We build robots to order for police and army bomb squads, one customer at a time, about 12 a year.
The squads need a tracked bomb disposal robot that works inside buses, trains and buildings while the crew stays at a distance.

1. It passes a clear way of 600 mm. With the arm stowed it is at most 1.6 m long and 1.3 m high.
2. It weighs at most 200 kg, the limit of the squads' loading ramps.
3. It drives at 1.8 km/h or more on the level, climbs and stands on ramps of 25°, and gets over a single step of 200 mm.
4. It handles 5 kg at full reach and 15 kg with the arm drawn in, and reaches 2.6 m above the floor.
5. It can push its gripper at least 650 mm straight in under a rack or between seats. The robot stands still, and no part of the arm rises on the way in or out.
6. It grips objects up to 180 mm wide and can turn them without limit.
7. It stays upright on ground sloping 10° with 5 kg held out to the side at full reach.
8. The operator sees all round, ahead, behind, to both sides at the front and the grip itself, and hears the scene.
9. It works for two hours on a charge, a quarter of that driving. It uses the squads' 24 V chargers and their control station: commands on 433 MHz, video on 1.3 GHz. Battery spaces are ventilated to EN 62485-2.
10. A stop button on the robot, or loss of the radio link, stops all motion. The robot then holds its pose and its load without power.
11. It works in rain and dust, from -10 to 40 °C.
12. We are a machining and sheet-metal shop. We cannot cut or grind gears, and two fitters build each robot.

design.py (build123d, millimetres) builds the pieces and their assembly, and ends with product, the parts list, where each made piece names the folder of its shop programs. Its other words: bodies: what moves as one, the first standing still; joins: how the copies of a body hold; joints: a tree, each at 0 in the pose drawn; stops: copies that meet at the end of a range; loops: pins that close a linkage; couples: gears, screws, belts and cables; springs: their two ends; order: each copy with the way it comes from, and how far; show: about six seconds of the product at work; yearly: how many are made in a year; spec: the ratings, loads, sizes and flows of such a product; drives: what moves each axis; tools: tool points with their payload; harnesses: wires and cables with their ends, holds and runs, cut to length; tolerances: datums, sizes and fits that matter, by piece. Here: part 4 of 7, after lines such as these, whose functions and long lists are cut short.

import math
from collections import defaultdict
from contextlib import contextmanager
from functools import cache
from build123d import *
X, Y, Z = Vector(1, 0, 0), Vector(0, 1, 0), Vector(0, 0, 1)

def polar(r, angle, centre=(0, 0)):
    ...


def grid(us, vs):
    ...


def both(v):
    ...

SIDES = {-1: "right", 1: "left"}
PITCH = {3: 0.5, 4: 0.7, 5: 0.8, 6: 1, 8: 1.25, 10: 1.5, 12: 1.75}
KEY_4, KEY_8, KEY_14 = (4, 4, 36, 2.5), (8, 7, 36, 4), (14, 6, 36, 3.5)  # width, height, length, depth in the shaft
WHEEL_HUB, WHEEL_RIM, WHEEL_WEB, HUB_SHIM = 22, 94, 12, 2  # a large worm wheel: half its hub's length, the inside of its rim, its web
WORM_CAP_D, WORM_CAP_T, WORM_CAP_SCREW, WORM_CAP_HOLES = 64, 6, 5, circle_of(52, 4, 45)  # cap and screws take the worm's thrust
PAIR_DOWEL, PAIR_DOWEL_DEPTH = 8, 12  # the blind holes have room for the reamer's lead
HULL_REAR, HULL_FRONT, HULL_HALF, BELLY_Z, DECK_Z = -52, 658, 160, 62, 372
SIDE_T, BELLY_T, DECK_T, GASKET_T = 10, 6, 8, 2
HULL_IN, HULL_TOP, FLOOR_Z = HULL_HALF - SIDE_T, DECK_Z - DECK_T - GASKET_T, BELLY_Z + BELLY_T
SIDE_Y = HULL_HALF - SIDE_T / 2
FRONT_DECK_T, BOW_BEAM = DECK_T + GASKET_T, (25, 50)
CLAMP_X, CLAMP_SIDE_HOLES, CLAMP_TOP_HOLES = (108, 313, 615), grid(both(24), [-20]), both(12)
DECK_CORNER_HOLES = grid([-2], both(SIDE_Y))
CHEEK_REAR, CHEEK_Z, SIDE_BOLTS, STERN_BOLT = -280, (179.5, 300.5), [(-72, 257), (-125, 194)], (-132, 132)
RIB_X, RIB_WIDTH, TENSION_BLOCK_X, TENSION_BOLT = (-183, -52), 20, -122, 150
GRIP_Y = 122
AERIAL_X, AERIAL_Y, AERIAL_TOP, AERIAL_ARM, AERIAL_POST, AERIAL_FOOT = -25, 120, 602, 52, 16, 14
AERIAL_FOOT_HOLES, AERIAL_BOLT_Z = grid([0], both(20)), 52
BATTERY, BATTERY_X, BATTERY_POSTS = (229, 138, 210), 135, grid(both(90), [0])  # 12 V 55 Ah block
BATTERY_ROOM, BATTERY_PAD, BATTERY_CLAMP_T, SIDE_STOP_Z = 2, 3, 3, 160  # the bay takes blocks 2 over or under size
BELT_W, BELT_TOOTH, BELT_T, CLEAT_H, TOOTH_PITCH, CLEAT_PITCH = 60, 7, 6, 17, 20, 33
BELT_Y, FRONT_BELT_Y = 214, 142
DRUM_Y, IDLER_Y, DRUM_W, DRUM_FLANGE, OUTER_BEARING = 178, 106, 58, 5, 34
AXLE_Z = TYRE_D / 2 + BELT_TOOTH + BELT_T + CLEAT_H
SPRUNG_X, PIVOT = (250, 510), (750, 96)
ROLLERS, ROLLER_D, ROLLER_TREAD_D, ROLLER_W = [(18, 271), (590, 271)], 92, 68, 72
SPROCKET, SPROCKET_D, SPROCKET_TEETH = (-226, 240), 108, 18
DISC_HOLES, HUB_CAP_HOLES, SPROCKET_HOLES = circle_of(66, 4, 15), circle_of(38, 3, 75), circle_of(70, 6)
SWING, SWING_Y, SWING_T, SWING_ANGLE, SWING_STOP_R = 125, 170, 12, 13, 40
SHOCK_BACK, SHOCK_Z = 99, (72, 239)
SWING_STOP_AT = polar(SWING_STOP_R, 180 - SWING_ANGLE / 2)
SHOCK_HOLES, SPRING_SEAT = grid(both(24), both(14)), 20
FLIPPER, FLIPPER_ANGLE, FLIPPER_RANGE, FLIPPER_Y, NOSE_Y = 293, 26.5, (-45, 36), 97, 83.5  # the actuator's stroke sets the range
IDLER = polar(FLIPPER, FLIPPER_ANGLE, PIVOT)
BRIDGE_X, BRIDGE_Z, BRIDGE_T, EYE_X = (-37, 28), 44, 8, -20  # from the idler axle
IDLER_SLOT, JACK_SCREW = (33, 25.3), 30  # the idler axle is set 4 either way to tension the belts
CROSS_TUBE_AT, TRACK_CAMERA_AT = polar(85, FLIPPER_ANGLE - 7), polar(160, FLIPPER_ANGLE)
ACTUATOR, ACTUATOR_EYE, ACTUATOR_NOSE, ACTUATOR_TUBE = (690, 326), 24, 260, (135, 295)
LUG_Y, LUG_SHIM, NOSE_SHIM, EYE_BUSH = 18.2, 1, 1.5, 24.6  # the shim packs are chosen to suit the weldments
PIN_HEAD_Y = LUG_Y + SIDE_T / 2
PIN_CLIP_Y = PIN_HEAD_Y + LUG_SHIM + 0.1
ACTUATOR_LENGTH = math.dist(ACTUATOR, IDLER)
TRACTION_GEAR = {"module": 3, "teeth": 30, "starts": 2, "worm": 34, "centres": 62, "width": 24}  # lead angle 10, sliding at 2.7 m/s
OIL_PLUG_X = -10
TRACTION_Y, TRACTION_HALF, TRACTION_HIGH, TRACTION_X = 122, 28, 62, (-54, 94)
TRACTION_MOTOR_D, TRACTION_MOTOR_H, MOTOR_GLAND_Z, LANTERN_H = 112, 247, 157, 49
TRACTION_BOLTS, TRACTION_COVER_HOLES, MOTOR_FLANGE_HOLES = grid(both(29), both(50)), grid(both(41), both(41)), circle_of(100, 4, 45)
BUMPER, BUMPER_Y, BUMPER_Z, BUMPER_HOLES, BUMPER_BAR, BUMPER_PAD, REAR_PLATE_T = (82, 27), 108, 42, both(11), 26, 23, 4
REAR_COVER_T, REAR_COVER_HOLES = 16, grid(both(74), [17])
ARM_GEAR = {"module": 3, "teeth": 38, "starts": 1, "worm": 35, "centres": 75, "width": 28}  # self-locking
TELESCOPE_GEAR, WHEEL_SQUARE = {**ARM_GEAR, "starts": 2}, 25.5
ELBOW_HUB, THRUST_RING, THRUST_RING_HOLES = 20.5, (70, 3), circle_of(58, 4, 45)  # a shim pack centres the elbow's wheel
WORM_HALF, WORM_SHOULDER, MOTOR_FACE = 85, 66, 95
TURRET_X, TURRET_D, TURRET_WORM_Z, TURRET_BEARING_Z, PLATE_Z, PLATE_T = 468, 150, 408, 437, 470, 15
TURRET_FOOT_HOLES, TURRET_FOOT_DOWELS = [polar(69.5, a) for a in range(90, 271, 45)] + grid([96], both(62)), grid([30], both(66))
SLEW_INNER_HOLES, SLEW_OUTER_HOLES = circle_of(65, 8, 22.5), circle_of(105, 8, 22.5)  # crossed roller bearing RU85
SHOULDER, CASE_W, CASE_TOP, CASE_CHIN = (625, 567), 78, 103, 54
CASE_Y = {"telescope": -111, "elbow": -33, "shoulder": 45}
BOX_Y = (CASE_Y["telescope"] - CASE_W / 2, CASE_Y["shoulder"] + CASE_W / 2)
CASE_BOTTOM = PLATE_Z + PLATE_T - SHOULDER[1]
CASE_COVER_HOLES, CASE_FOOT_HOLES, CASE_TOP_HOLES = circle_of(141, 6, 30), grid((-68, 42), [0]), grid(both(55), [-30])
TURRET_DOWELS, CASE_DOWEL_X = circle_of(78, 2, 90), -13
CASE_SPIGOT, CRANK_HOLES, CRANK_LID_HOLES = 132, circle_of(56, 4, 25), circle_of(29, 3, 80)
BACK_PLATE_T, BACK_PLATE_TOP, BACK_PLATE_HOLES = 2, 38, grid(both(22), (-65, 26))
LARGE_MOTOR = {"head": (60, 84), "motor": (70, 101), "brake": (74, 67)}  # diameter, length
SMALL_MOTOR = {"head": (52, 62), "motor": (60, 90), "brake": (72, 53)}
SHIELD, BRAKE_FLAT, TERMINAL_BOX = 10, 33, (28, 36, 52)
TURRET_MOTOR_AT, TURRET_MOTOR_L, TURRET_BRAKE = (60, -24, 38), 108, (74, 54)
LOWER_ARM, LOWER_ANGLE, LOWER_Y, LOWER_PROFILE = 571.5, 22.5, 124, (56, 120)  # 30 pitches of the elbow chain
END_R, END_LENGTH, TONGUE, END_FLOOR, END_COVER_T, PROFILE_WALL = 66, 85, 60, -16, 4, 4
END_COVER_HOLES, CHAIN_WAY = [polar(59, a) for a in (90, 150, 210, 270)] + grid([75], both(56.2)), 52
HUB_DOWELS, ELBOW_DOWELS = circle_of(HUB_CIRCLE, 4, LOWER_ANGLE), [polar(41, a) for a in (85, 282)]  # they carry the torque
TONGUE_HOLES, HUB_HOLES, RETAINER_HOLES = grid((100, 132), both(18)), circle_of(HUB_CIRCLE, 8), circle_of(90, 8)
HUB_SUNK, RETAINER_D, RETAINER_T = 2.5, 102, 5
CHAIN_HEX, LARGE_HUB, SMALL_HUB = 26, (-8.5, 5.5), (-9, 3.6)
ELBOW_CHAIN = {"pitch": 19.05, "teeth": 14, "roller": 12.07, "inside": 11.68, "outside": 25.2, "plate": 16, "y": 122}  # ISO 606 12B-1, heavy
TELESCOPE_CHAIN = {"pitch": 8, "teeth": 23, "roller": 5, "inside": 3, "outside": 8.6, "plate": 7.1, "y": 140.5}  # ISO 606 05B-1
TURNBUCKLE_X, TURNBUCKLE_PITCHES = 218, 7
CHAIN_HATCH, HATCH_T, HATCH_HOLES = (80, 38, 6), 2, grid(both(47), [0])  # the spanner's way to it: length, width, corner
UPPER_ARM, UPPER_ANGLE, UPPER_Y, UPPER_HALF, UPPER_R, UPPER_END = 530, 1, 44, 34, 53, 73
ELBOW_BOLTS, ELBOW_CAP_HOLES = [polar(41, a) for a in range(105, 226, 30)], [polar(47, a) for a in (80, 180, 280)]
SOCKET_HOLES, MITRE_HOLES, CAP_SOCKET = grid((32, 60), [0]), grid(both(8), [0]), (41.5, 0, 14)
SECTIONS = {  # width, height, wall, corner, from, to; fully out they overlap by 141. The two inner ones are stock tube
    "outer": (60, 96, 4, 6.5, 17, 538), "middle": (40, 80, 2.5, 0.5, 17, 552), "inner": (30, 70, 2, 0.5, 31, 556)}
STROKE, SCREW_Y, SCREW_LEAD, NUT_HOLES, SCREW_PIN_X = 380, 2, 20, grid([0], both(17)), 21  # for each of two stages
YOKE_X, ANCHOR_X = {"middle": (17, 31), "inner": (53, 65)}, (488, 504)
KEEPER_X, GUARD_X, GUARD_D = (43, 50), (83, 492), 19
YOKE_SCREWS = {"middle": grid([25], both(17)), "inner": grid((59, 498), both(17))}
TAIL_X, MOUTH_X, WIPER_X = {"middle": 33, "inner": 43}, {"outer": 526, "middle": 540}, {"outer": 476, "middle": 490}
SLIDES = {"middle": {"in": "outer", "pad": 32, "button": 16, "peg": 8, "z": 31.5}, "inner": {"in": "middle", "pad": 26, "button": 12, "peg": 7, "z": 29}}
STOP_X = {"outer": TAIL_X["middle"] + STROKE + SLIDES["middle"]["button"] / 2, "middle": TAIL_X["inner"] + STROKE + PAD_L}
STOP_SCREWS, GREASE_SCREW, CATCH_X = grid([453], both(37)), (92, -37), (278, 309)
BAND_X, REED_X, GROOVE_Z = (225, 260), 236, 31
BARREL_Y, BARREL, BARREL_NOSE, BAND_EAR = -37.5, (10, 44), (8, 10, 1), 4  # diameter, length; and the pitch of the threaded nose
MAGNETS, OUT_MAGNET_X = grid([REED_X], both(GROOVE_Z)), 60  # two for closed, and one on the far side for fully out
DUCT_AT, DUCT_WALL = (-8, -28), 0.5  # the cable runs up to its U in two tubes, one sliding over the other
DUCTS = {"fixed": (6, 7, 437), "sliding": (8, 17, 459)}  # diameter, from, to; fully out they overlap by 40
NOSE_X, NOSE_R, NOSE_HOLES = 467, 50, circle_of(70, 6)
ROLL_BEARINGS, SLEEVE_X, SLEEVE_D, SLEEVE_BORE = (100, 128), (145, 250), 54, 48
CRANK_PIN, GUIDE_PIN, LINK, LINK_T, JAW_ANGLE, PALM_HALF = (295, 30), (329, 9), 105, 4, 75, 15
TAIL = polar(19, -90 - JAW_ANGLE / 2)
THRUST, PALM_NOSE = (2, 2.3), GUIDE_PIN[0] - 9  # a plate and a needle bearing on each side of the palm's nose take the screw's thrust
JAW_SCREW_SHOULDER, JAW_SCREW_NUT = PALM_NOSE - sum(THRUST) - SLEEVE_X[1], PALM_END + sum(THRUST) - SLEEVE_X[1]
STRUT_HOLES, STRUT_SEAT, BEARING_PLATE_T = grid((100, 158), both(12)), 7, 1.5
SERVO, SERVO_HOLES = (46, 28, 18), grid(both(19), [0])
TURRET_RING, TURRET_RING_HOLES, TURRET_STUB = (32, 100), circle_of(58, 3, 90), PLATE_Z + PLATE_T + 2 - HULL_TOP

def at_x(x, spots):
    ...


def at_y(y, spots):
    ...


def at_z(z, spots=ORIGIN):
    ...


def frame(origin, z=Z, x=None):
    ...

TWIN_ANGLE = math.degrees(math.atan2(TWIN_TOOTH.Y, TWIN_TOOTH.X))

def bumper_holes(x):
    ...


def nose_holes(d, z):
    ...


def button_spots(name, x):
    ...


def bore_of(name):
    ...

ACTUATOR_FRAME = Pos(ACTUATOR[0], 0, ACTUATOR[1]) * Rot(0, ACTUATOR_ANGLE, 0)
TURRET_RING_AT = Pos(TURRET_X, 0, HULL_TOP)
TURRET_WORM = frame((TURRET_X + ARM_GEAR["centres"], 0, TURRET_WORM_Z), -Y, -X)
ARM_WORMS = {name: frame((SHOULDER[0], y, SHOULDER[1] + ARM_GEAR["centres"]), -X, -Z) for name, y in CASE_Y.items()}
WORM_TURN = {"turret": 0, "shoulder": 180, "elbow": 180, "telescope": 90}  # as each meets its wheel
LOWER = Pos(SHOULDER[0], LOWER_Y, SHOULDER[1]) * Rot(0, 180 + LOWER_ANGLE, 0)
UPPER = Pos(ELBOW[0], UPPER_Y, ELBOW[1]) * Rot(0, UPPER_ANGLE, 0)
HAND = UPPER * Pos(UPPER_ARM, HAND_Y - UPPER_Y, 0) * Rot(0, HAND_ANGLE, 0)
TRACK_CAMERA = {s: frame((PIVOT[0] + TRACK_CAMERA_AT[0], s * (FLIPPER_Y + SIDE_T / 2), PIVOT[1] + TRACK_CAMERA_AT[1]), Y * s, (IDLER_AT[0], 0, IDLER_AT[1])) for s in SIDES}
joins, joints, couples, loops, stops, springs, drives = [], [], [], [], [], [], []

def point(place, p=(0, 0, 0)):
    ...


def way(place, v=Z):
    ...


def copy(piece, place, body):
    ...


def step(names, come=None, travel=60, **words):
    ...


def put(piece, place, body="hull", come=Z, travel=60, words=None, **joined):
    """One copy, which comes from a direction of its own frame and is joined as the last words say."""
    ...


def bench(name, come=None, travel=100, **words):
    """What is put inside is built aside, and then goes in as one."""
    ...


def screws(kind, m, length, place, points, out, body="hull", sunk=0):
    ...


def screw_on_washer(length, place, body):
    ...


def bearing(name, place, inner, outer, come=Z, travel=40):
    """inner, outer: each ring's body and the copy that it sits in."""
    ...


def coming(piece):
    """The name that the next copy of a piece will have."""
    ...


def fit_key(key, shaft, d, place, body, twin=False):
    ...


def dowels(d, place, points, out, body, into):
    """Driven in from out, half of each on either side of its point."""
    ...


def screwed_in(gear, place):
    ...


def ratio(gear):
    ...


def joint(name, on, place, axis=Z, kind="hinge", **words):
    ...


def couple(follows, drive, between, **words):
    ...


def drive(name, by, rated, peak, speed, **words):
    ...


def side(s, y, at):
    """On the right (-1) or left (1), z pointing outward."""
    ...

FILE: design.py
def fit_hull():
    belly = put("Belly", Location(), come=None)
    for u in both(BATTERY[0] / 2 + 5 + BATTERY_ROOM):
        put("Battery stop", Pos(BATTERY_X + u, 0, FLOOR_Z), weld=belly)
    for s in SIDES:  # TIG fillet welds
        plate = put("Hull side", Pos(0, s * SIDE_Y, 0), come=Y * s, weld=belly)
        put("Battery stop", Pos(BATTERY_X, s * (HULL_IN - 5), SIDE_STOP_Z) * Rot(0, 0, 90), weld=plate)
        put("Nose plate", Pos(PIVOT[0], s * NOSE_Y, PIVOT[1]), come=X, weld=belly)
        put("Actuator lug", Pos(ACTUATOR[0], s * LUG_Y, ACTUATOR[1]), come=X, weld=belly)
        put("Cheek rib", Pos(0, s * (HULL_HALF + RIB_WIDTH / 2), CHEEK_Z[0]), come=Y * s, weld=plate)
        put("Tension block", Pos(TENSION_BLOCK_X, s * (HULL_HALF + RIB_WIDTH / 2), SPROCKET[1]), come=Y * s, weld=plate)
    put("Deck beam", Pos(0, 0, HULL_TOP), weld=["Hull side-1", "Hull side-2"])
    put("Bow beam", Pos(0, 0, HULL_TOP), weld=["Hull side-1", "Hull side-2", belly])
    for s in SIDES:  # they close the threads for accessories
        screws("Button", 6, 10, Location(), at_y(s * HULL_HALF, SIDE_BOLTS), Y * s)
    screws("Button", 6, 10, Location(), at_x(HULL_REAR, [STERN_BOLT]), -X)


def fit_traction(s):
    track, rotor, a = f"{SIDES[s]} track", f"{SIDES[s]} motor", TRACTION_GEAR["centres"]
    at = side(s, TRACTION_Y, SPROCKET)
    upright = frame((SPROCKET[0] + a, s * TRACTION_Y, SPROCKET[1]), Z, -X)
    with bench(f"{SIDES[s]} gearbox", path=[[0, -96 * s, 0], [-200, 0, 0]]):
        case = put("Traction case", at, come=None)
        bearing("6005", at * Pos(0, 0, 38), (track, coming("Sprocket shaft")), ("hull", case), -Z, 80)
        with bench(f"{SIDES[s]} output shaft", way(at, -Z), 160):
            shaft = put("Sprocket shaft", at, track, None)
            fit_key(KEY_8, shaft, 25, at, track)
            wheel = put("Traction worm wheel", at, track, -Z, press=shaft)
            bearing("6005", at * Pos(0, 0, -WHEEL_HUB - 12), (track, shaft), ("hull", coming("Traction cover")), -Z)
        put("Traction cover", at * Pos(0, 0, -TRACTION_HALF), come=-Z)
        screws("Cap", 5, 20, at, at_z(-TRACTION_HALF - 12, TRACTION_COVER_HOLES), -Z)
        put("Shaft seal 25", at * Pos(0, 0, 51), travel=80, press=case)
        screw = put("Traction worm", upright, rotor, travel=125, words=screwed_in(TRACTION_GEAR, upright))
        for end in (upright, upright * Rot(180, 0, 0)):
            bearing("6004", end * Pos(0, 0, 46), (rotor, screw), ("hull", case), travel=65)
        foot, top = upright * frame((0, 0, -TRACTION_HIGH), -Z), upright * Pos(0, 0, TRACTION_HIGH)
        put("Worm cap", foot)
        screws("Cap", WORM_CAP_SCREW, 16, foot, at_z(WORM_CAP_T, WORM_CAP_HOLES), Z)
        lantern = put("Motor lantern", top)
        screws("Cap", WORM_CAP_SCREW, 16, top, at_z(8, WORM_CAP_HOLES), Z)
        put("Shaft seal 20", top * Pos(0, 0, 1), press=lantern)
        for plug, up in (("Drain plug", -Z), ("Filler plug", Z)):  # 0.15 l of polyglycol gear oil VG 320
            put(plug, frame(at.position + X * OIL_PLUG_X + up * TRACTION_HIGH, up), travel=15)
        face = top * Pos(0, 0, LANTERN_H)
        motor = [copy("Traction motor", face * Rot(0, 0, -90 * s), "hull"), copy("Traction motor shaft", face, rotor)]
        step([*motor, copy("Traction motor plate", face * Rot(0, 0, -90 * s), "hull")], Z)
        screws("Cap", 6, 20, face, at_z(-8, MOTOR_FLANGE_HOLES), -Z)
    # Run in before the belt goes on. Once it is tensioned, a ring spanner tightens them in the 24 gap between cheek and belt.
    for p in at_z(TRACTION_HALF + SIDE_T, TRACTION_BOLTS):
        put("Washer M8", at * Pos(*p), travel=10)
        put("Hex bolt M8x25", at * Pos(*p) * Pos(0, 0, 1.6), travel=30)
    line = frame((0, s * (HULL_HALF + RIB_WIDTH / 2), SPROCKET[1]), X, Z)
    with bench(f"{SIDES[s]} tensioner", X, 90):
        put("Tension bolt", line * Pos(0, 0, SPROCKET[0] + 30 + TENSION_BOLT), come=None)
        put("Nut M8", line * Pos(0, 0, TENSION_BLOCK_X + 8), come=-Z, travel=95)
    joint(track, "hull", Pos(at.position), Y)
    joint(rotor, "hull", upright)
    couple(rotor, track, [screw, wheel], ratio=ratio(TRACTION_GEAR))
    drive(track, motor, 38, 80, 600, brake=True)  # 3.2 N m x 15 x 0.8 (friction 0.04): 670 N at 2.1 km/h and 26 A; the peak takes 55 A


def fit_stud(piece, s, at, nut):
    stud = put(piece, side(s, HULL_HALF, at))
    under_beam = at[0] > HULL_FRONT - 2 * BOW_BEAM[0]
    put(nut, side(s, HULL_IN, at) * Rot(180, 0, 0), come=None, words={"path": [[0, -14 * s, 0]] + [[-40, 0, 40], [0, 0, 300]] * under_beam})
    return stud


def fit_wheel(kind, name, on, axle, at):
    """A drum with its tyre and bearings, slid onto its axle."""
    with bench(name, way(at), 110):
        hub = put(f"{kind} drum", at, name, None)
        tread = hub if kind == "Twin" else put(f"{kind} tyre", at * Pos(0, 0, DRUM_FLANGE), name, press=hub)
        bearing("6004", at * Pos(0, 0, OUTER_BEARING), (on, axle), (name, hub))
        if kind == "Twin":
            put("Twin spacer", at * Pos(0, 0, -OUTER_BEARING), on, -Z, 100)
            bearing("6004", at * Rot(180, 0, 0) * Pos(0, 0, OUTER_BEARING), (on, axle), (name, hub))
            fit_disc("Wheel", name, at * Rot(180, 0, 0), cap=False)
        else:
            put("Wheel spacer", at * Pos(0, 0, 12), on, -Z)
            bearing("6004", at, (on, axle), (name, hub), -Z)
    put("Thin nut M16", at * Pos(0, 0, OUTER_BEARING + 12), on)
    joint(name, on, Pos(at.position), Y)
    return tread


def fit_disc(kind, name, at, cap=True):
    face = at * Pos(0, 0, DRUM_W)
    put(f"{kind} disc", face, name)
    screws("Cap", 5, 16, face, at_z(6, DISC_HOLES), Z, name)
    if cap:
        put("Hub cap", face * Pos(0, 0, 6), name)
        screws("Button", 3, 10, face, at_z(11, HUB_CAP_HOLES), Z, name)


def fit_swing_arm(s, x, name):
    arm, cup, plunger = f"{name} arm", f"{name} shock", f"{name} plunger"
    pivot, shock_x, face = (x + SWING, AXLE_Z), x - SHOCK_BACK, SWING_Y + SWING_T / 2
    fit_stud("Swing pin", s, pivot, "Thin nut M12")
    stop = fit_stud("Swing stop", s, (pivot[0] + SWING_STOP_AT[0], pivot[1] + SWING_STOP_AT[1]), "Thin nut M12")
    pins = [side(s, face, (shock_x, z)) for z in SHOCK_Z]
    with bench(arm, Y * s):
        plate = put("Swing arm", Pos(pivot[0], s * SWING_Y, AXLE_Z), arm, None)
        put("Swing bush", side(s, SWING_Y - SWING_T / 2, pivot), arm, -Z, press=plate)
        axle = put("Swing axle", side(s, face, (x, AXLE_Z)), arm, -Z, 80, press=plate)
        put("Support ring", side(s, face, (x, AXLE_Z)), arm, travel=65)
        studs = [put("Shock pin", pins[0], arm)]
    put("Pivot nut", side(s, face + 0.2, pivot))
    bracket = side(s, HULL_HALF, (shock_x, SHOCK_Z[1]))
    put("Shock bracket", bracket)
    screws("Cap", 5, 16, bracket, at_z(6, SHOCK_HOLES), Z)
    studs.append(put("Shock pin", pins[1]))
    low, high = (Pos(shock_x, s * BELT_Y, z) for z in SHOCK_Z)
    with bench(cup, Y * s):
        put("Shock plunger", low * Rot(0, 0, 90 + 90 * s), plunger, None)
        spring = put("Shock spring", low * Pos(0, 0, SPRING_SEAT), plunger, travel=80)
        put("Shock cup", high, cup, travel=80)
    for pin, stud, body in zip(pins, studs, (arm, "hull")):
        put("E-clip 8", pin * Pos(0, 0, 48.2), body, X, 12, snap=stud)
    joint(arm, "hull", Pos(pivot[0], s * SWING_Y, AXLE_Z), Y, range=[0, SWING_ANGLE])
    joint(cup, "hull", high, Y, range=[-5, 5])
    joint(plunger, cup, low, Z, "slide", range=[0, 52])
    loops.append({"between": [plunger, arm], "at": point(low), "axis": [0, 1, 0]})
    springs.append({"copy": spring, "from": [plunger, point(low, (0, 0, SPRING_SEAT))], "to": [cup, point(high, (0, 0, -SPRING_SEAT))]})
    stops.extend({"joint": arm, "at": a, "between": [plate, stop]} for a in (0, SWING_ANGLE))
    return arm, axle


def fit_flipper():
    body, at = "front tracks", Pos(PIVOT[0], 0, PIVOT[1])
    actuator = [copy("Tilt actuator", ACTUATOR_FRAME, "tilt actuator"), copy("Tilt actuator rod", ACTUATOR_FRAME * Pos(ACTUATOR_LENGTH, 0, 0), "tilt rod")]
    stage = copy("Tilt actuator tube", ACTUATOR_FRAME * frame((0, 0, 0), X), "tilt tube")
    step([*actuator, stage, copy("Tilt actuator plate", ACTUATOR_FRAME, "tilt actuator")], X)
    for s in SIDES:
        put("Shim pack 10", side(s, LUG_Y - SIDE_T / 2 - LUG_SHIM, ACTUATOR), come=-Y * s, travel=40)
    pin = put("Actuator pin", side(1, 0, ACTUATOR), come=-Z)
    put("Shim pack 10", side(1, PIN_HEAD_Y, ACTUATOR), travel=10)
    put("E-clip 8", side(1, PIN_CLIP_Y, ACTUATOR) * Rot(0, 0, -90), come=X, travel=15, snap=pin)
    with bench("front frame", X):
        tube = put("Flipper tube", at * side(1, 0, CROSS_TUBE_AT), body, None)
        plates = [put("Flipper plate", at * Pos(0, s * FLIPPER_Y, 0), body, Y * s, weld=tube) for s in SIDES]
        bridge = Pos(IDLER[0], 0, IDLER[1] + BRIDGE_Z)
        put("Flipper bridge", bridge, body, weld=plates)
        put("Eye bolt", bridge * Pos(EYE_X, 0, BRIDGE_T), body)
        for s, plate in zip(SIDES, plates):
            put("Flipper bush", side(s, FLIPPER_Y - SIDE_T / 2, PIVOT), body, -Z, press=plate)
            fit_camera("Track camera case", TRACK_CAMERA[s], body)
            fit_camera_gland(TRACK_CAMERA[s], SIDE_T, body)
    for s in SIDES:
        put("Shim pack 25", side(s, NOSE_Y + SIDE_T / 2, PIVOT), come=-Y * s)
    pivot_axle = put("Pivot axle", side(1, 0, PIVOT), travel=340)
    screws("Set", 5, 16, at, at_x(28.47, grid(both(NOSE_Y), [0])), X)
    put("Eye bush", side(1, 0, IDLER), body, travel=30)
    for s in SIDES:
        put("Idler sleeve", side(s, EYE_BUSH / 2, IDLER), body, X)
    idler_axle = put("Idler axle", side(1, 0, IDLER), body, travel=270)
    slot_end = Pos(IDLER[0] - IDLER_SLOT[0] / 2, 0, IDLER[1])
    screws("Set", 6, JACK_SCREW, slot_end, at_x(JACK_SCREW, grid(both(FLIPPER_Y), [0])), X, body, sunk=15)  # they jack the loose axle forward
    for s in SIDES:
        put("Idler washer", side(s, IDLER_Y, IDLER), body)
    lengths = [math.dist(ACTUATOR, polar(FLIPPER, a, PIVOT)) - ACTUATOR_LENGTH for a in FLIPPER_RANGE]
    joint(body, "hull", at, -Y, range=[a - FLIPPER_ANGLE for a in FLIPPER_RANGE])
    joint("tilt actuator", "hull", ACTUATOR_FRAME, Y, range=[-8, 44])
    joint("tilt rod", "tilt actuator", ACTUATOR_FRAME, X, "slide", range=[math.floor(lengths[1]), math.ceil(lengths[0])])
    joint("tilt tube", "tilt actuator", ACTUATOR_FRAME, X, "slide", range=[math.floor(lengths[1]) / 2, math.ceil(lengths[0]) / 2])
    couple("tilt tube", "tilt rod", [stage, actuator[1]], ratio=0.5, unit=True)
    loops.append({"between": ["tilt rod", body], "at": [IDLER[0], 0, IDLER[1]], "axis": [0, 1, 0]})
    # 4500 N on a lever of 69 at the least; 81 degrees take 14 s.
    drive(body, actuator, 300, 400, 6, brake=True)  # it has no brake, but its screw locks itself
    return pivot_axle, idler_axle


def fit_running_gear(s, pivot_axle, idler_axle):
    word = SIDES[s]
    track, twin, idler = f"{word} track", f"{word} wheel 4", f"{word} idler"
    wheels = {f"{word} wheel 1": ("Wheel", "hull", fit_stud("Rear axle", s, (0, AXLE_Z), "Thin nut M16"), side(s, DRUM_Y, (0, AXLE_Z)))}
    for k, x in enumerate(SPRUNG_X, 2):
        wheels[f"{word} wheel {k}"] = ("Wheel", *fit_swing_arm(s, x, f"{word} wheel {k}"), side(s, DRUM_Y, (x, AXLE_Z)))
    wheels[twin] = ("Twin", "hull", pivot_axle, side(s, DRUM_Y, PIVOT) * Rot(0, 0, -s * TWIN_ANGLE))
    wheels[idler] = ("Idler", "front tracks", idler_axle, side(s, IDLER_Y, IDLER) * Rot(0, 0, 30))
    treads = {name: fit_wheel(kind, name, on, axle, at) for name, (kind, on, axle, at) in wheels.items()}
    for k, spot in enumerate(ROLLERS, 1):
        name, at, axle = f"{word} roller {k}", side(s, DRUM_Y, spot), fit_stud("Roller axle", s, spot, "Thin nut M12")
        with bench(name, Y * s):
            treads[name] = put("Return roller", at, name, None)
            bearing("6001", at, ("hull", axle), (name, treads[name]), -Z)
            bearing("6001", at * Pos(0, 0, ROLLER_W - 8), ("hull", axle), (name, treads[name]))
        put("Washer M8", at * Pos(0, 0, ROLLER_W), travel=10)
        screws("Button", 8, 12, at, at_z(ROLLER_W + 1.6), Z)
        joint(name, "hull", Pos(at.position), Y)
    at, shaft = side(s, BELT_Y, SPROCKET), f"Sprocket shaft-{list(SIDES).index(s) + 1}"
    fit_key(KEY_8, shaft, 25, at, track)
    sprocket = put("Track sprocket", at, track, travel=70, press=shaft)
    face = at * Pos(0, 0, BELT_W / 2)
    put("Sprocket cap", face, track)
    screws("Cap", 4, 10, face, at_z(2.5, SPROCKET_HOLES), Z, track)
    screws("Cap", 8, 20, face, at_z(5), Z, track)
    front = put("Front track belt", Pos(PIVOT[0], s * FRONT_BELT_Y, PIVOT[1]) * Rot(0, -FLIPPER_ANGLE, 0), "front tracks", None, words={"in_place": "wound"})
    main = put("Main track belt", Pos(0, s * BELT_Y, 0), come=None, words={"in_place": "wound"})
    for name, (kind, _, _, at) in wheels.items():
        fit_disc("Idler" if kind == "Idler" else "Wheel", name, at)
    for name, tread in treads.items():
        if name != idler:
            couple(name, track, [tread, sprocket], belt=main)
    couple(idler, twin, [treads[idler], treads[twin]], belt=front)


def fit_bumpers():
    rear = Pos(SPROCKET[0] + TRACTION_X[0], 0, SPROCKET[1])
    put("Rear plate", rear, come=-X)
    put("Rear cover", rear * Pos(-REAR_PLATE_T, 0, 0), come=-X)
    screws("Button", 4, 20, rear, at_x(-REAR_PLATE_T - REAR_COVER_T, REAR_COVER_HOLES), -X)
    for y, z in grid(both(BUMPER_Y), both(BUMPER_Z)):
        at = rear * Pos(-REAR_PLATE_T, y, z) * Rot(180 * (y < 0), 0, 0)
        bar = put("Bumper bar", at, come=-X)
        screws("Cap", 6, 30, at, bumper_holes(11 - BUMPER_BAR), -X)
        put("Bumper pad", at * Pos(-BUMPER_BAR, 0, 0), come=-X, glue=bar)


def fit_clamps(xs):
    for x, s in grid(xs, SIDES):
        at = Pos(x, s * HULL_HALF, DECK_Z) * Rot(0, 0, 90 - 90 * s)
        put("Deck clamp", at, come=Y, travel=30)
        screws("Button", 6, 16, at, at_y(6, CLAMP_SIDE_HOLES), Y)
        screws("Button", 5, 30, at, at_z(6, grid(CLAMP_TOP_HOLES, [-SIDE_T / 2])), Z)


def fit_rear_deck():
    top = Pos(0, 0, DECK_Z)
    with bench("rear deck", path=[[0, 0, 12], [0, -350, 0]]):
        deck = put("Rear deck", top, come=None)
        for s in SIDES:
            put("Deck grip", top * Pos(CLAMP_X[0], s * GRIP_Y, 0), weld=deck)
        for s, aerial in zip(SIDES, ("Command aerial", "Video aerial")):
            at, head = top * Pos(AERIAL_X, s * AERIAL_Y, 0), Pos(AERIAL_X, s * AERIAL_Y, AERIAL_TOP)
            with bench(f"{SIDES[s]} aerial mast", Z):
                foot = put("Aerial foot", at, come=None)
                post = put("Aerial post", at, weld=foot)
                for u in SIDES:
                    put("Aerial cheek", at * Pos(u * (AERIAL_POST / 2 + 1.5), 0, 0), come=X * u, weld=[foot, post])
                put("Aerial plate", head, weld=post)
                screws("Button", 6, 30, at, [(-AERIAL_POST / 2 - 3, 0, AERIAL_BOLT_Z)], -X)
                put("Nut M6", at * frame((AERIAL_POST / 2 + 3, 0, AERIAL_BOLT_Z), X), travel=15)
            screws("Cap", 5, 20, at, at_z(AERIAL_FOOT, AERIAL_FOOT_HOLES), Z)
            put(aerial, head * Pos(-AERIAL_ARM, 0, 3))
            put("Thin nut M12", head * frame((-AERIAL_ARM, 0, 0), -Z), travel=15)
    screws("Button", 5, 25, top, at_z(0, DECK_CORNER_HOLES), Z)
    fit_clamps(CLAMP_X[:1])


# ---------------------------------------------------------------- putting the arm together

def fit_worm(name, on, case, at, wheel_joint, wheel):
    """An arm worm with its bearings, cap and motor adapter; z of at points to the motor, x to the wheel."""
    rotor, (piece, gear) = f"{name} worm", ("Telescope worm", TELESCOPE_GEAR) if name == "telescope" else ("Arm worm", ARM_GEAR)
    screw = put(piece, at * Rot(0, 0, WORM_TURN[name]), rotor, travel=170, words=screwed_in(gear, at))
    for end in (at, at * Rot(180, 0, 0)):
        bearing("32004", end * Pos(0, 0, WORM_SHOULDER), (rotor, screw), (on, case))
    front, rear = at * frame((0, 0, -WORM_HALF), -Z), at * Pos(0, 0, WORM_HALF)
    put("Worm cap", front, on)
    screws("Cap", WORM_CAP_SCREW, 16, front, at_z(WORM_CAP_T, WORM_CAP_HOLES), Z, on)
    put("Motor adapter", rear, on)
    screws("Cap", WORM_CAP_SCREW, 16, rear, at_z(4.5, WORM_CAP_HOLES), Z, on)
    joint(rotor, on, at)
    couple(rotor, wheel_joint, [screw, wheel], ratio=ratio(gear))


def fit_nose_screws(face, body):
    for p, out in nose_holes(64, 6.5):
        screws("Button", 5, 12, face, [p], out, body)


def fit_arm_motor(name, kind, size):
    face = ARM_WORMS[name] * Pos(0, 0, MOTOR_FACE)
    hood = face * Pos(0, 0, size["head"][1] + SHIELD + size["motor"][1])
    unit = [copy(f"{kind} gearmotor", face, "turret"), copy(f"{kind} motor shaft", face * Rot(0, 0, WORM_TURN[name]), f"{name} worm"),
            copy(f"{kind} motor shield", face * Pos(0, 0, size["head"][1]), "turret"), copy(f"{kind} motor brake", hood, "turret"),
            copy(f"{kind} brake plug", hood * frame((0, BRAKE_FLAT, 25), Y), "turret"), copy(f"{kind} terminal box", hood * Pos(0, 0, size["brake"][1]), "turret")]
    step(unit, path=[way(face, Z * 70)] + [[0, -120, 0]] * (name == "telescope"))
    fit_nose_screws(face, "turret")
    return unit[:2]


def fit_hub_wheel(hub, at, body):
    """The two shim packs centre the wheel on its worm; at the shoulder their sum also preloads the taper roller bearings by 0.03."""
    put("Shim pack 45", at * Pos(0, 0, WHEEL_HUB - HUB_SHIM), body, -Z, 80)
    fit_key(KEY_14, hub, 45, at, body, twin=True)
    wheel = put("Shoulder worm wheel", at, body, -Z, 80)
    put("Shim pack 45", at * Pos(0, 0, -WHEEL_HUB), body, -Z, 40)
    return wheel


def fit_turret():
    axis, wheel_at = Pos(TURRET_X, 0, 0), Pos(TURRET_X, 0, TURRET_WORM_Z)
    with bench("turret drive", Z):
        case = put("Turret case", axis * Pos(0, 0, DECK_Z), come=None)
        rings = [copy(f"Slewing bearing {ring}", axis * Pos(0, 0, TURRET_BEARING_Z), body) for ring, body in (("outer", "hull"), ("inner", "turret"))]
        step(rings, Z)
        screws("Cap", 5, 20, axis, at_z(TURRET_BEARING_Z + 9.6, SLEW_OUTER_HOLES), Z)
        put("Shaft seal 95", axis * Pos(0, 0, PLATE_Z - 14), press=case)
        hub = put("Turret hub", wheel_at, "turret", travel=100)
        wheel = fit_hub_wheel(hub, wheel_at, "turret")
        put("Shaft nut KM9", wheel_at * frame((0, 0, -WHEEL_HUB), -Z), "turret")
        fit_worm("turret", "hull", case, TURRET_WORM, "turret", wheel)
    dowels(PAIR_DOWEL, axis, at_z(DECK_Z, TURRET_FOOT_DOWELS), -Z, "hull", [case, "Front deck-1"])
    screws("Cap", 6, 25, axis, at_z(HULL_TOP, TURRET_FOOT_HOLES), -Z)
    step([copy("Turret ring stator", TURRET_RING_AT, "hull"), copy("Turret ring rotor", TURRET_RING_AT, "turret")], -Z, 140)
    screws("Button", 4, 12, TURRET_RING_AT, at_z(-3, TURRET_RING_HOLES), -Z)
    joint("turret", "hull", wheel_at, range=[-200, 200])


def fit_turret_motor():
    face = TURRET_WORM * Pos(0, 0, MOTOR_FACE)
    hood = face * frame(TURRET_MOTOR_AT, X, -Z) * Pos(0, 0, TURRET_MOTOR_L)
    unit = [copy("Turret gearhead", face, "hull"), copy("Turret motor shaft", face, "turret worm"), copy("Turret motor", hood * Pos(0, 0, -TURRET_MOTOR_L), "hull"),
            copy("Turret motor brake", hood, "hull"), copy("Turret terminal box", hood * Pos(0, 0, TURRET_BRAKE[1]), "hull")]
    step(unit, way(face))
    fit_nose_screws(face, "hull")
    drive("turret", [unit[2], unit[1]], 150, 250, 12, brake=True)  # 0.32 N m x 39 x 0.7 x 38 x 0.46

def fit_shoulder_box():
    on_axis = lambda y: side(1, y, SHOULDER)
    case_at = {name: Pos(SHOULDER[0], y, SHOULDER[1]) for name, y in CASE_Y.items()}
    cases, wheels, plate = {}, {}, Pos(TURRET_X, 0, PLATE_Z)
    with bench("shoulder box", Z):
        cases["shoulder"], at = put("Arm gear case", case_at["shoulder"], "turret", None), on_axis(CASE_Y["shoulder"])
        with bench("shoulder hub", Y):
            hub = put("Shoulder hub", at, "shoulder", None)
            put("Tube bush", at * Pos(0, 0, 36), "shoulder", press=hub)
            with bench("shoulder cover", -Y, 110):
                cover = put("Shoulder cover", on_axis(BOX_Y[1]), "turret", None)
                put("Shaft seal 90", on_axis(BOX_Y[1] + 7.5), "turret", press=cover)
            bearing("32009", at * Pos(0, 0, WHEEL_HUB), ("shoulder", hub), ("turret", cover), -Z, 100)
            wheels["shoulder"] = fit_hub_wheel(hub, at, "shoulder")
        screws("Button", 5, 16, on_axis(BOX_Y[1]), at_z(7, CASE_COVER_HOLES), Z, "turret")
        with bench("shoulder partition", -Y):
            wall = put("Shoulder partition", at * Pos(0, 0, -CASE_W / 2), "turret", None)
            bearing("32009", at * Pos(0, 0, -WHEEL_HUB - 20), ("shoulder", hub), ("turret", wall))
        put("Shim pack 45", at * frame((0, 0, -WHEEL_HUB - 20), -Z), "shoulder")
        put("Shaft nut KM9", at * frame((0, 0, -WHEEL_HUB - 20 - HUB_SHIM), -Z), "shoulder")
        at = on_axis(CASE_Y["elbow"])
        with bench("elbow drive tube", Y, 190):
            tube = put("Elbow drive tube", at, "elbow drive", None)
            put("Shaft bush", at * Pos(0, 0, -42), "elbow drive", -Z, press=tube)
            put("Shaft bush", on_axis(ELBOW_CHAIN["y"] - 3.5), "elbow drive", press=tube)
        wheels["elbow"] = put("Elbow worm wheel", at, "elbow drive", -Z, 70)
        put("Shim pack 25", at * Pos(0, 0, -WHEEL_HUB), "elbow drive", -Z, 30)
        cases["elbow"] = put("Arm gear case", case_at["elbow"], "turret", -Y, 90)
        with bench("elbow partition", -Y):
            wall = put("Elbow partition", at * Pos(0, 0, -CASE_W / 2), "turret", None)
            bearing("6005", at * Pos(0, 0, -WHEEL_HUB - 12), ("elbow drive", tube), ("turret", wall))
            put("Elbow thrust ring", at * Pos(0, 0, -WHEEL_HUB), "turret")
            screws("Button", 4, 10, at, at_z(THRUST_RING[1] - WHEEL_HUB, THRUST_RING_HOLES), Z, "turret")
        put("Shaft nut KM5", at * frame((0, 0, -WHEEL_HUB - 12), -Z), "elbow drive")
        at, near = on_axis(CASE_Y["telescope"]), side(-1, -BOX_Y[0], SHOULDER)
        shaft = put("Telescope drive shaft", at, "telescope drive", travel=290)
        put("Circlip 12", at * Pos(0, 0, WHEEL_HUB), "telescope drive", -Z, snap=shaft)
        fit_key(KEY_4, shaft, 12, at, "telescope drive")
        wheels["telescope"] = put("Telescope worm wheel", at, "telescope drive", -Z, press=shaft)
        cases["telescope"] = put("Arm gear case", case_at["telescope"], "turret", -Y, 90)
        with bench("box cover", -Y):
            cover = put("Box cover", near, "turret", None)
            bearing("6001", near * Pos(0, 0, -17), ("telescope drive", shaft), ("turret", cover), -Z)
            keeper = near * Pos(0, 0, -17 - BEARING_PLATE_T)
            put("Bearing plate", keeper, "turret", -Z)
            screws("Button", 3, 8, keeper, at_z(0, SERVO_HOLES), -Z, "turret")
        screws("Button", 5, 16, near, at_z(5, CASE_COVER_HOLES), Z, "turret")
        put("Circlip 12", near * Pos(0, 0, -9), "telescope drive", snap=shaft)
        put("Cover hub", near * Pos(0, 0, 9), "turret")
        screws("Button", 5, 16, near, at_z(13, CRANK_HOLES), Z, "turret")
        put("Grease lid", near * Pos(0, 0, 27), "turret")
        screws("Button", 3, 8, near, at_z(30, CRANK_LID_HOLES), Z, "turret")
        top = Pos(SHOULDER[0], 0, SHOULDER[1] + CASE_TOP)
        put("Box lid", top, "turret")
        base = put("Turret plate", plate, "turret", -Z)
        for name, at in case_at.items():
            dowels(10, at, [(CASE_DOWEL_X, 0, CASE_BOTTOM)], -Z, "turret", [base, cases[name]])
            screws("Button", 5, 16, at, at_z(CASE_TOP + 6, CASE_TOP_HOLES), Z, "turret")
            screws("Cap", 8, 25, at, at_z(CASE_BOTTOM - PLATE_T + 8.5, CASE_FOOT_HOLES), -Z, "turret")
            fit_worm(name, "turret", cases[name], ARM_WORMS[name], name if name == "shoulder" else f"{name} drive", wheels[name])
        back = Pos(SHOULDER[0] - WORM_HALF, 0, SHOULDER[1])
        put("Box back plate", back, "turret", -X)
        screws("Button", 4, 10, back, [(-BACK_PLATE_T, y + v, z) for y in CASE_Y.values() for v, z in BACK_PLATE_HOLES], -X, "turret")
    dowels(PAIR_DOWEL, plate, at_z(0, TURRET_DOWELS), Z, "turret", [base, "Turret hub-1"])
    screws("Cap", 5, 40, plate, at_z(PLATE_T - 6, SLEW_INNER_HOLES), Z, "turret")
    put("Turret bush", plate * Pos(0, 0, PLATE_T), "turret", travel=20, press=[base, "Turret ring rotor-1"])
    # 0.43 N m x 76 x 0.8 x 38 x 0.46 at 8.9 A. The peaks, and the elbow's rating, are the drive board's current limits.
    drive("shoulder", fit_arm_motor("shoulder", "Arm", LARGE_MOTOR), 450, 550, 6, brake=True)
    drive("elbow", fit_arm_motor("elbow", "Arm", LARGE_MOTOR), 260, 300, 7.9, brake=True, **{"with": "shoulder"})
    # 0.165 N m x 5 x 0.9 x 19 x 0.65 through chain, mitre and screws (0.5). Each stage makes half the stroke: the wrist gets 700 N at 40 mm/s.
    # Level, loaded and fully out, the pads take 450 of them at a friction of 0.2, and 680 at 0.3.
    drive("telescope", fit_arm_motor("telescope", "Telescope", SMALL_MOTOR), 1400, 1900, 20, brake=True, **{"with": "elbow"})
    for name in ("elbow", "telescope"):
        joint(f"{name} drive", "turret", case_at[name], Y)
    joint("shoulder", "turret", case_at["shoulder"], Y, range=[-2, 178])
    return tube, shaft


def fit_pads(name, tube, body, x, inside=False, sides=SIDES):
    """The pads and buttons that guide a sliding section: pegged onto its tail, or inside the section round it."""
    half, high = bore_of(SLIDES[name]["in"]) if inside else (v / 2 for v in SECTIONS[name][:2])
    spots = [("pad", (x, 0, s * high), Z * s) for s in SIDES] + [("button", p, Y * s) for s in sides for p in at_y(s * half, button_spots(name, x))]
    names = []
    for kind, p, out in spots:
        at = UPPER * frame(p, -out if inside else out)
        names.append(put(f"{name.title()} slide {kind}", at, body, None, words={"path": [way(at, Z * 5)] + [way(UPPER, X * 130)] * inside}, press=tube))
    return names


def fit_screws(arm, middle, inner):
    """The first screw runs the middle section out and, by its keyway, turns the hollow second screw, which that section carries."""
    at, cross, first, second = UPPER * frame((0, SCREW_Y, 0), X, Y), UPPER * frame((0, 0, 0), Y), "telescope screw", "telescope screw 2"
    stages = [[copy("First screw", at, first), copy("First nut", at, middle)], [copy("Second screw", at, second), copy("Second nut", at, inner)]]
    step(stages[0])
    step(stages[1], way(at), 420)
    put("Screw keeper", at, middle, -X)
    put("Middle yoke", UPPER, middle, -X)
    screws("Cap", 4, 25, at, at_z(YOKE_X["middle"][0] + 7.5, NUT_HOLES), -Z, middle, sunk=8)
    put("Inner yoke", UPPER, inner, -Y)
    screws("Cap", 4, 16, at, at_z(YOKE_X["inner"][1] + 5, NUT_HOLES), Z, inner)
    mitre = [copy("Mitre input", cross, "mitre shaft"), copy("Mitre output", at, first), copy("Mitre gearbox", at, arm)]
    step(mitre, way(at, -Z))
    put("Dowel 4x16", at * frame((-8, 0, SCREW_PIN_X), X), first, travel=40, press=[mitre[1], stages[0][0]])
    ducts = {name: UPPER * frame((start, *DUCT_AT), X) for name, (_, start, _) in DUCTS.items()}
    with bench("sliding duct", way(at), 80):
        duct = put("Sliding cable duct", ducts["sliding"], middle, None, glue="Middle yoke-1")
        put("Cable shoe", UPPER, middle, solder=duct)  # a fillet of silver solder along its foot
    put("Fixed cable duct", ducts["fixed"], arm, -Z, 440, glue="Upper arm housing-1")
    guard = put("Screw guard", at * Pos(0, 0, GUARD_X[0]), inner, travel=400, glue=stages[1][1])
    put("Cable divider", UPPER, inner, X, 420, glue=guard)
    put("Wrist anchor", UPPER, inner, X, glue=guard)
    joint(first, arm, at)
    joint(second, middle, at * Pos(0, 0, KEEPER_X[1]))
    joint("mitre shaft", arm, cross)
    couple(first, middle, stages[0], ratio=-360 / SCREW_LEAD, unit=True)
    couple(second, first, [stages[1][0], stages[0][0]], ratio=1)
    couple(inner, second, stages[1][::-1], ratio=-SCREW_LEAD / 360, unit=True)
    couple("mitre shaft", first, mitre[:2], ratio=1, unit=True)


def fit_telescope():
    """The upper arm, built aside."""
    arm, middle, inner = "elbow", "telescope", "telescope stage 2"
    cross, near, along = UPPER * frame((0, 0, 0), Y), -SECTIONS["outer"][0] / 2, lambda x: UPPER * Pos(x, 0, 0)

    def pin(name, tube, body):
        for s in SIDES:
            screws("Set", 6, 6, UPPER, at_y(s * SECTIONS[name][0] / 2, YOKE_SCREWS[name]), Y * s, body)
        return fit_pads(name, tube, body, TAIL_X[name])

    joint(middle, arm, UPPER, X, "slide", range=[0, STROKE])
    joint(inner, middle, UPPER, X, "slide", range=[0, STROKE])
    housing = put("Upper arm housing", UPPER, arm, None)
    with bench("telescope", way(UPPER, X)):  # it is bedded in its socket on liquid shim over a release agent, and comes out again
        fit_screws(arm, middle, inner)
        inner_tail = pin("inner", put("Inner section", UPPER, inner, X, 520), inner)
        with bench("middle section", way(UPPER, X), 580):
            tube = put("Middle section", UPPER, middle, None)
            inner_stop = fit_pads("inner", tube, middle, STOP_X["middle"], True, ())
            put("Inner felt wiper", along(WIPER_X["middle"]), middle, X, 80, glue=tube)
            fit_pads("inner", tube, middle, MOUTH_X["middle"], True)
            for s, spots in ((-1, MAGNETS), (1, [(OUT_MAGNET_X, 0)])):
                for p in at_y(s * (SECTIONS["middle"][0] / 2 - 0.25), spots):
                    put("Switch magnet", UPPER * frame(p, -Y * s), middle, -Z, 10, glue=tube)
        middle_tail = pin("middle", tube, middle)
        with bench("outer section", way(UPPER, X), 580):
            tube = put("Outer section", UPPER, arm, None)
            put("Arm band", along(BAND_X[0]), arm, X, 350, glue=tube)
            middle_stop = put("Stop plate", UPPER, arm, X, 130)
            for p in at_y(near, STOP_SCREWS):
                screw_on_washer(10, UPPER * frame(p, -Y), arm)
            put("Middle felt wiper", along(WIPER_X["outer"]), arm, X, 80, glue=tube)
            fit_pads("middle", tube, arm, MOUTH_X["outer"], True, [1])
    screws("Button", 4, 8, UPPER, at_z(1 - UPPER_R, SOCKET_HOLES), -Z, arm)
    screws("Cap", 5, 25, UPPER, at_y(-UPPER_HALF, MITRE_HOLES), -Y, arm)
    for p in (*at_y(near, [GREASE_SCREW]), (sum(BAND_X) / 2, -UPPER_HALF, 0)):
        screw_on_washer(5, UPPER * frame(p, -Y), arm)
    put("Arm catch", UPPER, arm, -Y, glue=tube)
    put("Slide disc", along(UPPER_ARM) * frame((0, -bore_of("outer")[0], 0), Y), arm, X, 80)
    guard = put("Nose guard", along(UPPER_ARM), arm, X, 120)
    screws("Button", 4, 12, along(UPPER_ARM), at_y(-UPPER_HALF, NOSE_HOLES), -Y, arm)
    put("Wrist plug", UPPER * frame((UPPER_ARM, -UPPER_HALF, 0), -Y), arm, glue=guard)
    for z in both(GROOVE_Z):
        ear = UPPER * frame((BAND_X[1] - BAND_EAR, BARREL_Y, z), X)
        put("Barrel switch", ear, arm, -Z, 45)
        put("Barrel switch nut", ear * Pos(0, 0, BAND_EAR), arm, travel=8)
    put("End switch", UPPER * Pos(OUT_MAGNET_X + STROKE, -near, 0) * Rot(180, 0, 0), arm, -Y, 10, glue=tube)
    mitre = put("Mitre shaft", cross, "mitre shaft")
    flange = cross * Pos(0, 0, UPPER_HALF)
    with bench("elbow shaft", Y):
        shaft = put("Elbow shaft", flange, arm, None)
        put("Shaft bush", flange * Pos(0, 0, -3), arm, -Z, press=shaft)
        put("Shaft bush", cross * Pos(0, 0, ELBOW_CHAIN["y"] - UPPER_Y - 3.5), arm, press=shaft)
    dowels(PAIR_DOWEL, UPPER, at_y(UPPER_HALF, ELBOW_DOWELS), Y, arm, [shaft, housing])
    screws("Cap", 6, 50, UPPER, at_y(25.5 - UPPER_HALF, ELBOW_BOLTS), -Y, arm)
    stops.extend([{"joint": middle, "at": 0, "between": ["Middle yoke-1", housing]}, {"joint": middle, "at": STROKE, "between": [middle_tail[2], middle_stop]},
                  {"joint": inner, "at": 0, "between": ["Inner section-1", "Middle yoke-1"]}, {"joint": inner, "at": STROKE, "between": [inner_tail[0], inner_stop[0]]}])
    return shaft, mitre


def fit_arm(drive_tube, drive_shaft):
    arm, half = "shoulder", LOWER_PROFILE[0] / 2
    ends = (LOWER, LOWER * Pos(LOWER_ARM, 0, 0) * Rot(0, 180, 0))
    with bench("lower arm", Y):
        tube = put("Lower arm profile", LOWER, arm, None)
        for name, end in zip(("Shoulder housing", "Elbow housing"), ends):
            housing = put(name, end, arm, -X, 70, glue=tube)
            screws("Button", 5, 12, end, at_y(-half, TONGUE_HOLES), -Y, arm)
        floor = ends[1] * frame((0, END_FLOOR - RETAINER_T, 0), Y)
        bearing("RB5013", floor * Pos(0, 0, -13), ("elbow", coming("Elbow shaft")), (arm, housing), travel=70)
        put("Bearing retainer", floor, arm)
        screws("Sunk", 4, 12, floor, at_z(RETAINER_T, RETAINER_HOLES), Z, arm)
    dowels(PAIR_DOWEL, LOWER, at_y(END_FLOOR - 8, HUB_DOWELS), Y, arm, ["Shoulder housing-1", "Shoulder hub-1"])
    screws("Button", 6, 12, LOWER, at_y(END_FLOOR - HUB_SUNK, HUB_HOLES), Y, arm)
    with bench("upper arm", path=[[0, -75, 0], [0, 0, 150]]):
        elbow_shaft, mitre = fit_telescope()
    at_elbow = lambda y: UPPER * frame((0, y - UPPER_Y, 0), Y)
    at_shoulder = lambda y: side(1, y, SHOULDER)
    put("Shaft nut KM9", at_elbow(LOWER_Y + END_FLOOR - RETAINER_T), "elbow")
    wheels = []
    for at, body, shaft in ((at_shoulder, "elbow drive", drive_tube), (at_elbow, "elbow", elbow_shaft)):
        wheels.append(put("Elbow sprocket", at(ELBOW_CHAIN["y"]), body))
        put("Circlip 25", at(ELBOW_CHAIN["y"] + LARGE_HUB[1]), body, snap=shaft)
    chain = put("Elbow chain", LOWER * Pos(0, ELBOW_CHAIN["y"] - LOWER_Y, 0), arm, None, words={"in_place": "opened"})
    hatch = LOWER * frame((TURNBUCKLE_X, 0, -LOWER_PROFILE[1] / 2), -Z)
    put("Chain hatch", hatch, arm, travel=15)
    screws("Button", 4, 6, hatch, at_z(HATCH_T, HATCH_HOLES), Z, arm)
    couple("elbow drive", "elbow", wheels, belt=chain)
    wheels = []
    for at, body, shaft in ((at_shoulder, "telescope drive", drive_shaft), (at_elbow, "mitre shaft", mitre)):
        wheels.append(put("Telescope sprocket", at(TELESCOPE_CHAIN["y"]), body))
        put("E-clip 8", at(TELESCOPE_CHAIN["y"] + SMALL_HUB[1]), body, X, 12, snap=shaft)
    chain = put("Telescope chain", LOWER * Pos(0, TELESCOPE_CHAIN["y"] - LOWER_Y, 0), arm, None, words={"in_place": "opened"})
    couple("telescope drive", "mitre shaft", wheels, belt=chain)
    for end in ends:
        put("Chain cover", end * Pos(0, half, 0), arm, Y)
        screws("Button", 4, 12, end, at_y(half, END_COVER_HOLES), Y, arm)
    joint("elbow", arm, UPPER, -Y, range=[0, 200])


def fit_link_pin(place, spot, body, link):
    at = place * frame((spot[0], 0, spot[1]), Y)
    pin = put("Link pin", at, body, -Z, 50, press=link)
    put("E-clip 5", at * Pos(0, 0, PALM_HALF + LINK_T + 0.3), body, X, 8, snap=pin)
    return pin


def fit_gripper():
    roll, axis = "wrist roll", HAND * frame((0, 0, 0), X, Y)
    palm = put("Gripper palm", HAND, roll, None)
    nut = put("Crosshead", HAND * Pos(CRANK_PIN[0] + TAIL[0], 0, 0), "jaws")
    base = axis * Pos(0, 0, SLEEVE_X[1])
    put("Thrust bearing", base * Pos(0, 0, JAW_SCREW_SHOULDER + THRUST[0]), roll, X, 30)
    put("Thrust plate", base * Pos(0, 0, JAW_SCREW_SHOULDER), "jaw screw", X, 30)
    screw = put("Jaw screw", base, "jaw screw", -Z, 120)
    put("Thrust bearing", base * Pos(0, 0, JAW_SCREW_NUT - sum(THRUST)), roll, travel=20)
    for piece, z in (("Thrust plate", -THRUST[0]), ("Nut M6", 0), ("Thin nut M6", 5.2)):
        put(piece, base * Pos(0, 0, JAW_SCREW_NUT + z), "jaw screw", travel=20)
    unit = [copy("Jaw gearmotor", base * Rot(180, 0, 45), roll), copy("Jaw motor shaft", base * Rot(180, 0, 0), "jaw screw")]
    step(unit, way(base, -Z))
    for s in SIDES:
        put("Cap screw M3x12", HAND * frame((SLEEVE_X[1] + 7, 0, s * 14), X), roll, None, words={"path": [way(HAND, X * 13), way(HAND, Z * s * 40)]})
    pads, links = [], {}
    for name, half in (("upper", HAND), ("lower", HAND * Rot(180, 0, 0))):
        crank, guide, jaw = f"{name} crank", f"{name} guide", f"{name} jaw"
        tail = (CRANK_PIN[0] + TAIL[0], CRANK_PIN[1] + TAIL[1])
        for piece, (x, z), body in (("Crank link", CRANK_PIN, crank), ("Guide link", GUIDE_PIN, guide)):
            links[body], _ = [put(piece, half * frame((x, s * (PALM_HALF + 0.2 + LINK_T / 2), z), -Y), body, -Z * s, 20) for s in SIDES]
            fit_link_pin(half, (x, z), body, links[body])
            joint(body, roll, half * Pos(x, 0, z), -Y, range=[0, JAW_ANGLE])
        tail_pin = fit_link_pin(half, tail, crank, links[crank])
        with bench(jaw, way(half, X)):
            finger = put("Jaw", half, jaw, None)
            pads.append(put("Jaw pad", half, jaw, -Z, glue=finger))
        for (x, z), body in ((CRANK_PIN, crank), (GUIDE_PIN, guide)):
            fit_link_pin(half, (x + LINK, z), body, links[body])
        joint(jaw, crank, half * Pos(CRANK_PIN[0] + LINK, 0, CRANK_PIN[1]), Y, range=[0, JAW_ANGLE])
        loops.append({"between": [jaw, guide], "at": point(half, (GUIDE_PIN[0] + LINK, 0, GUIDE_PIN[1])), "axis": [0, 1, 0]})
        loops.append({"between": ["jaws", crank], "type": "slot", "at": point(half, (tail[0], 0, tail[1])), "axis": [0, 1, 0], "along": way(half, Z)})
    joint("jaws", roll, base, Z, "slide", range=[0, round(-2 * TAIL[0])])
    joint("jaw screw", roll, base)
    couple("jaw screw", "jaws", [screw, nut], ratio=-360 / PITCH[10])
    stops.extend([{"joint": "jaws", "at": 0, "between": pads}, {"joint": "jaws", "at": round(-2 * TAIL[0]), "between": [tail_pin, palm]}])
    drive("jaws", unit, 3400, 4500, 2.3)  # at each jaw 245 N when shut and 390 N half open; they part at 20 mm/s
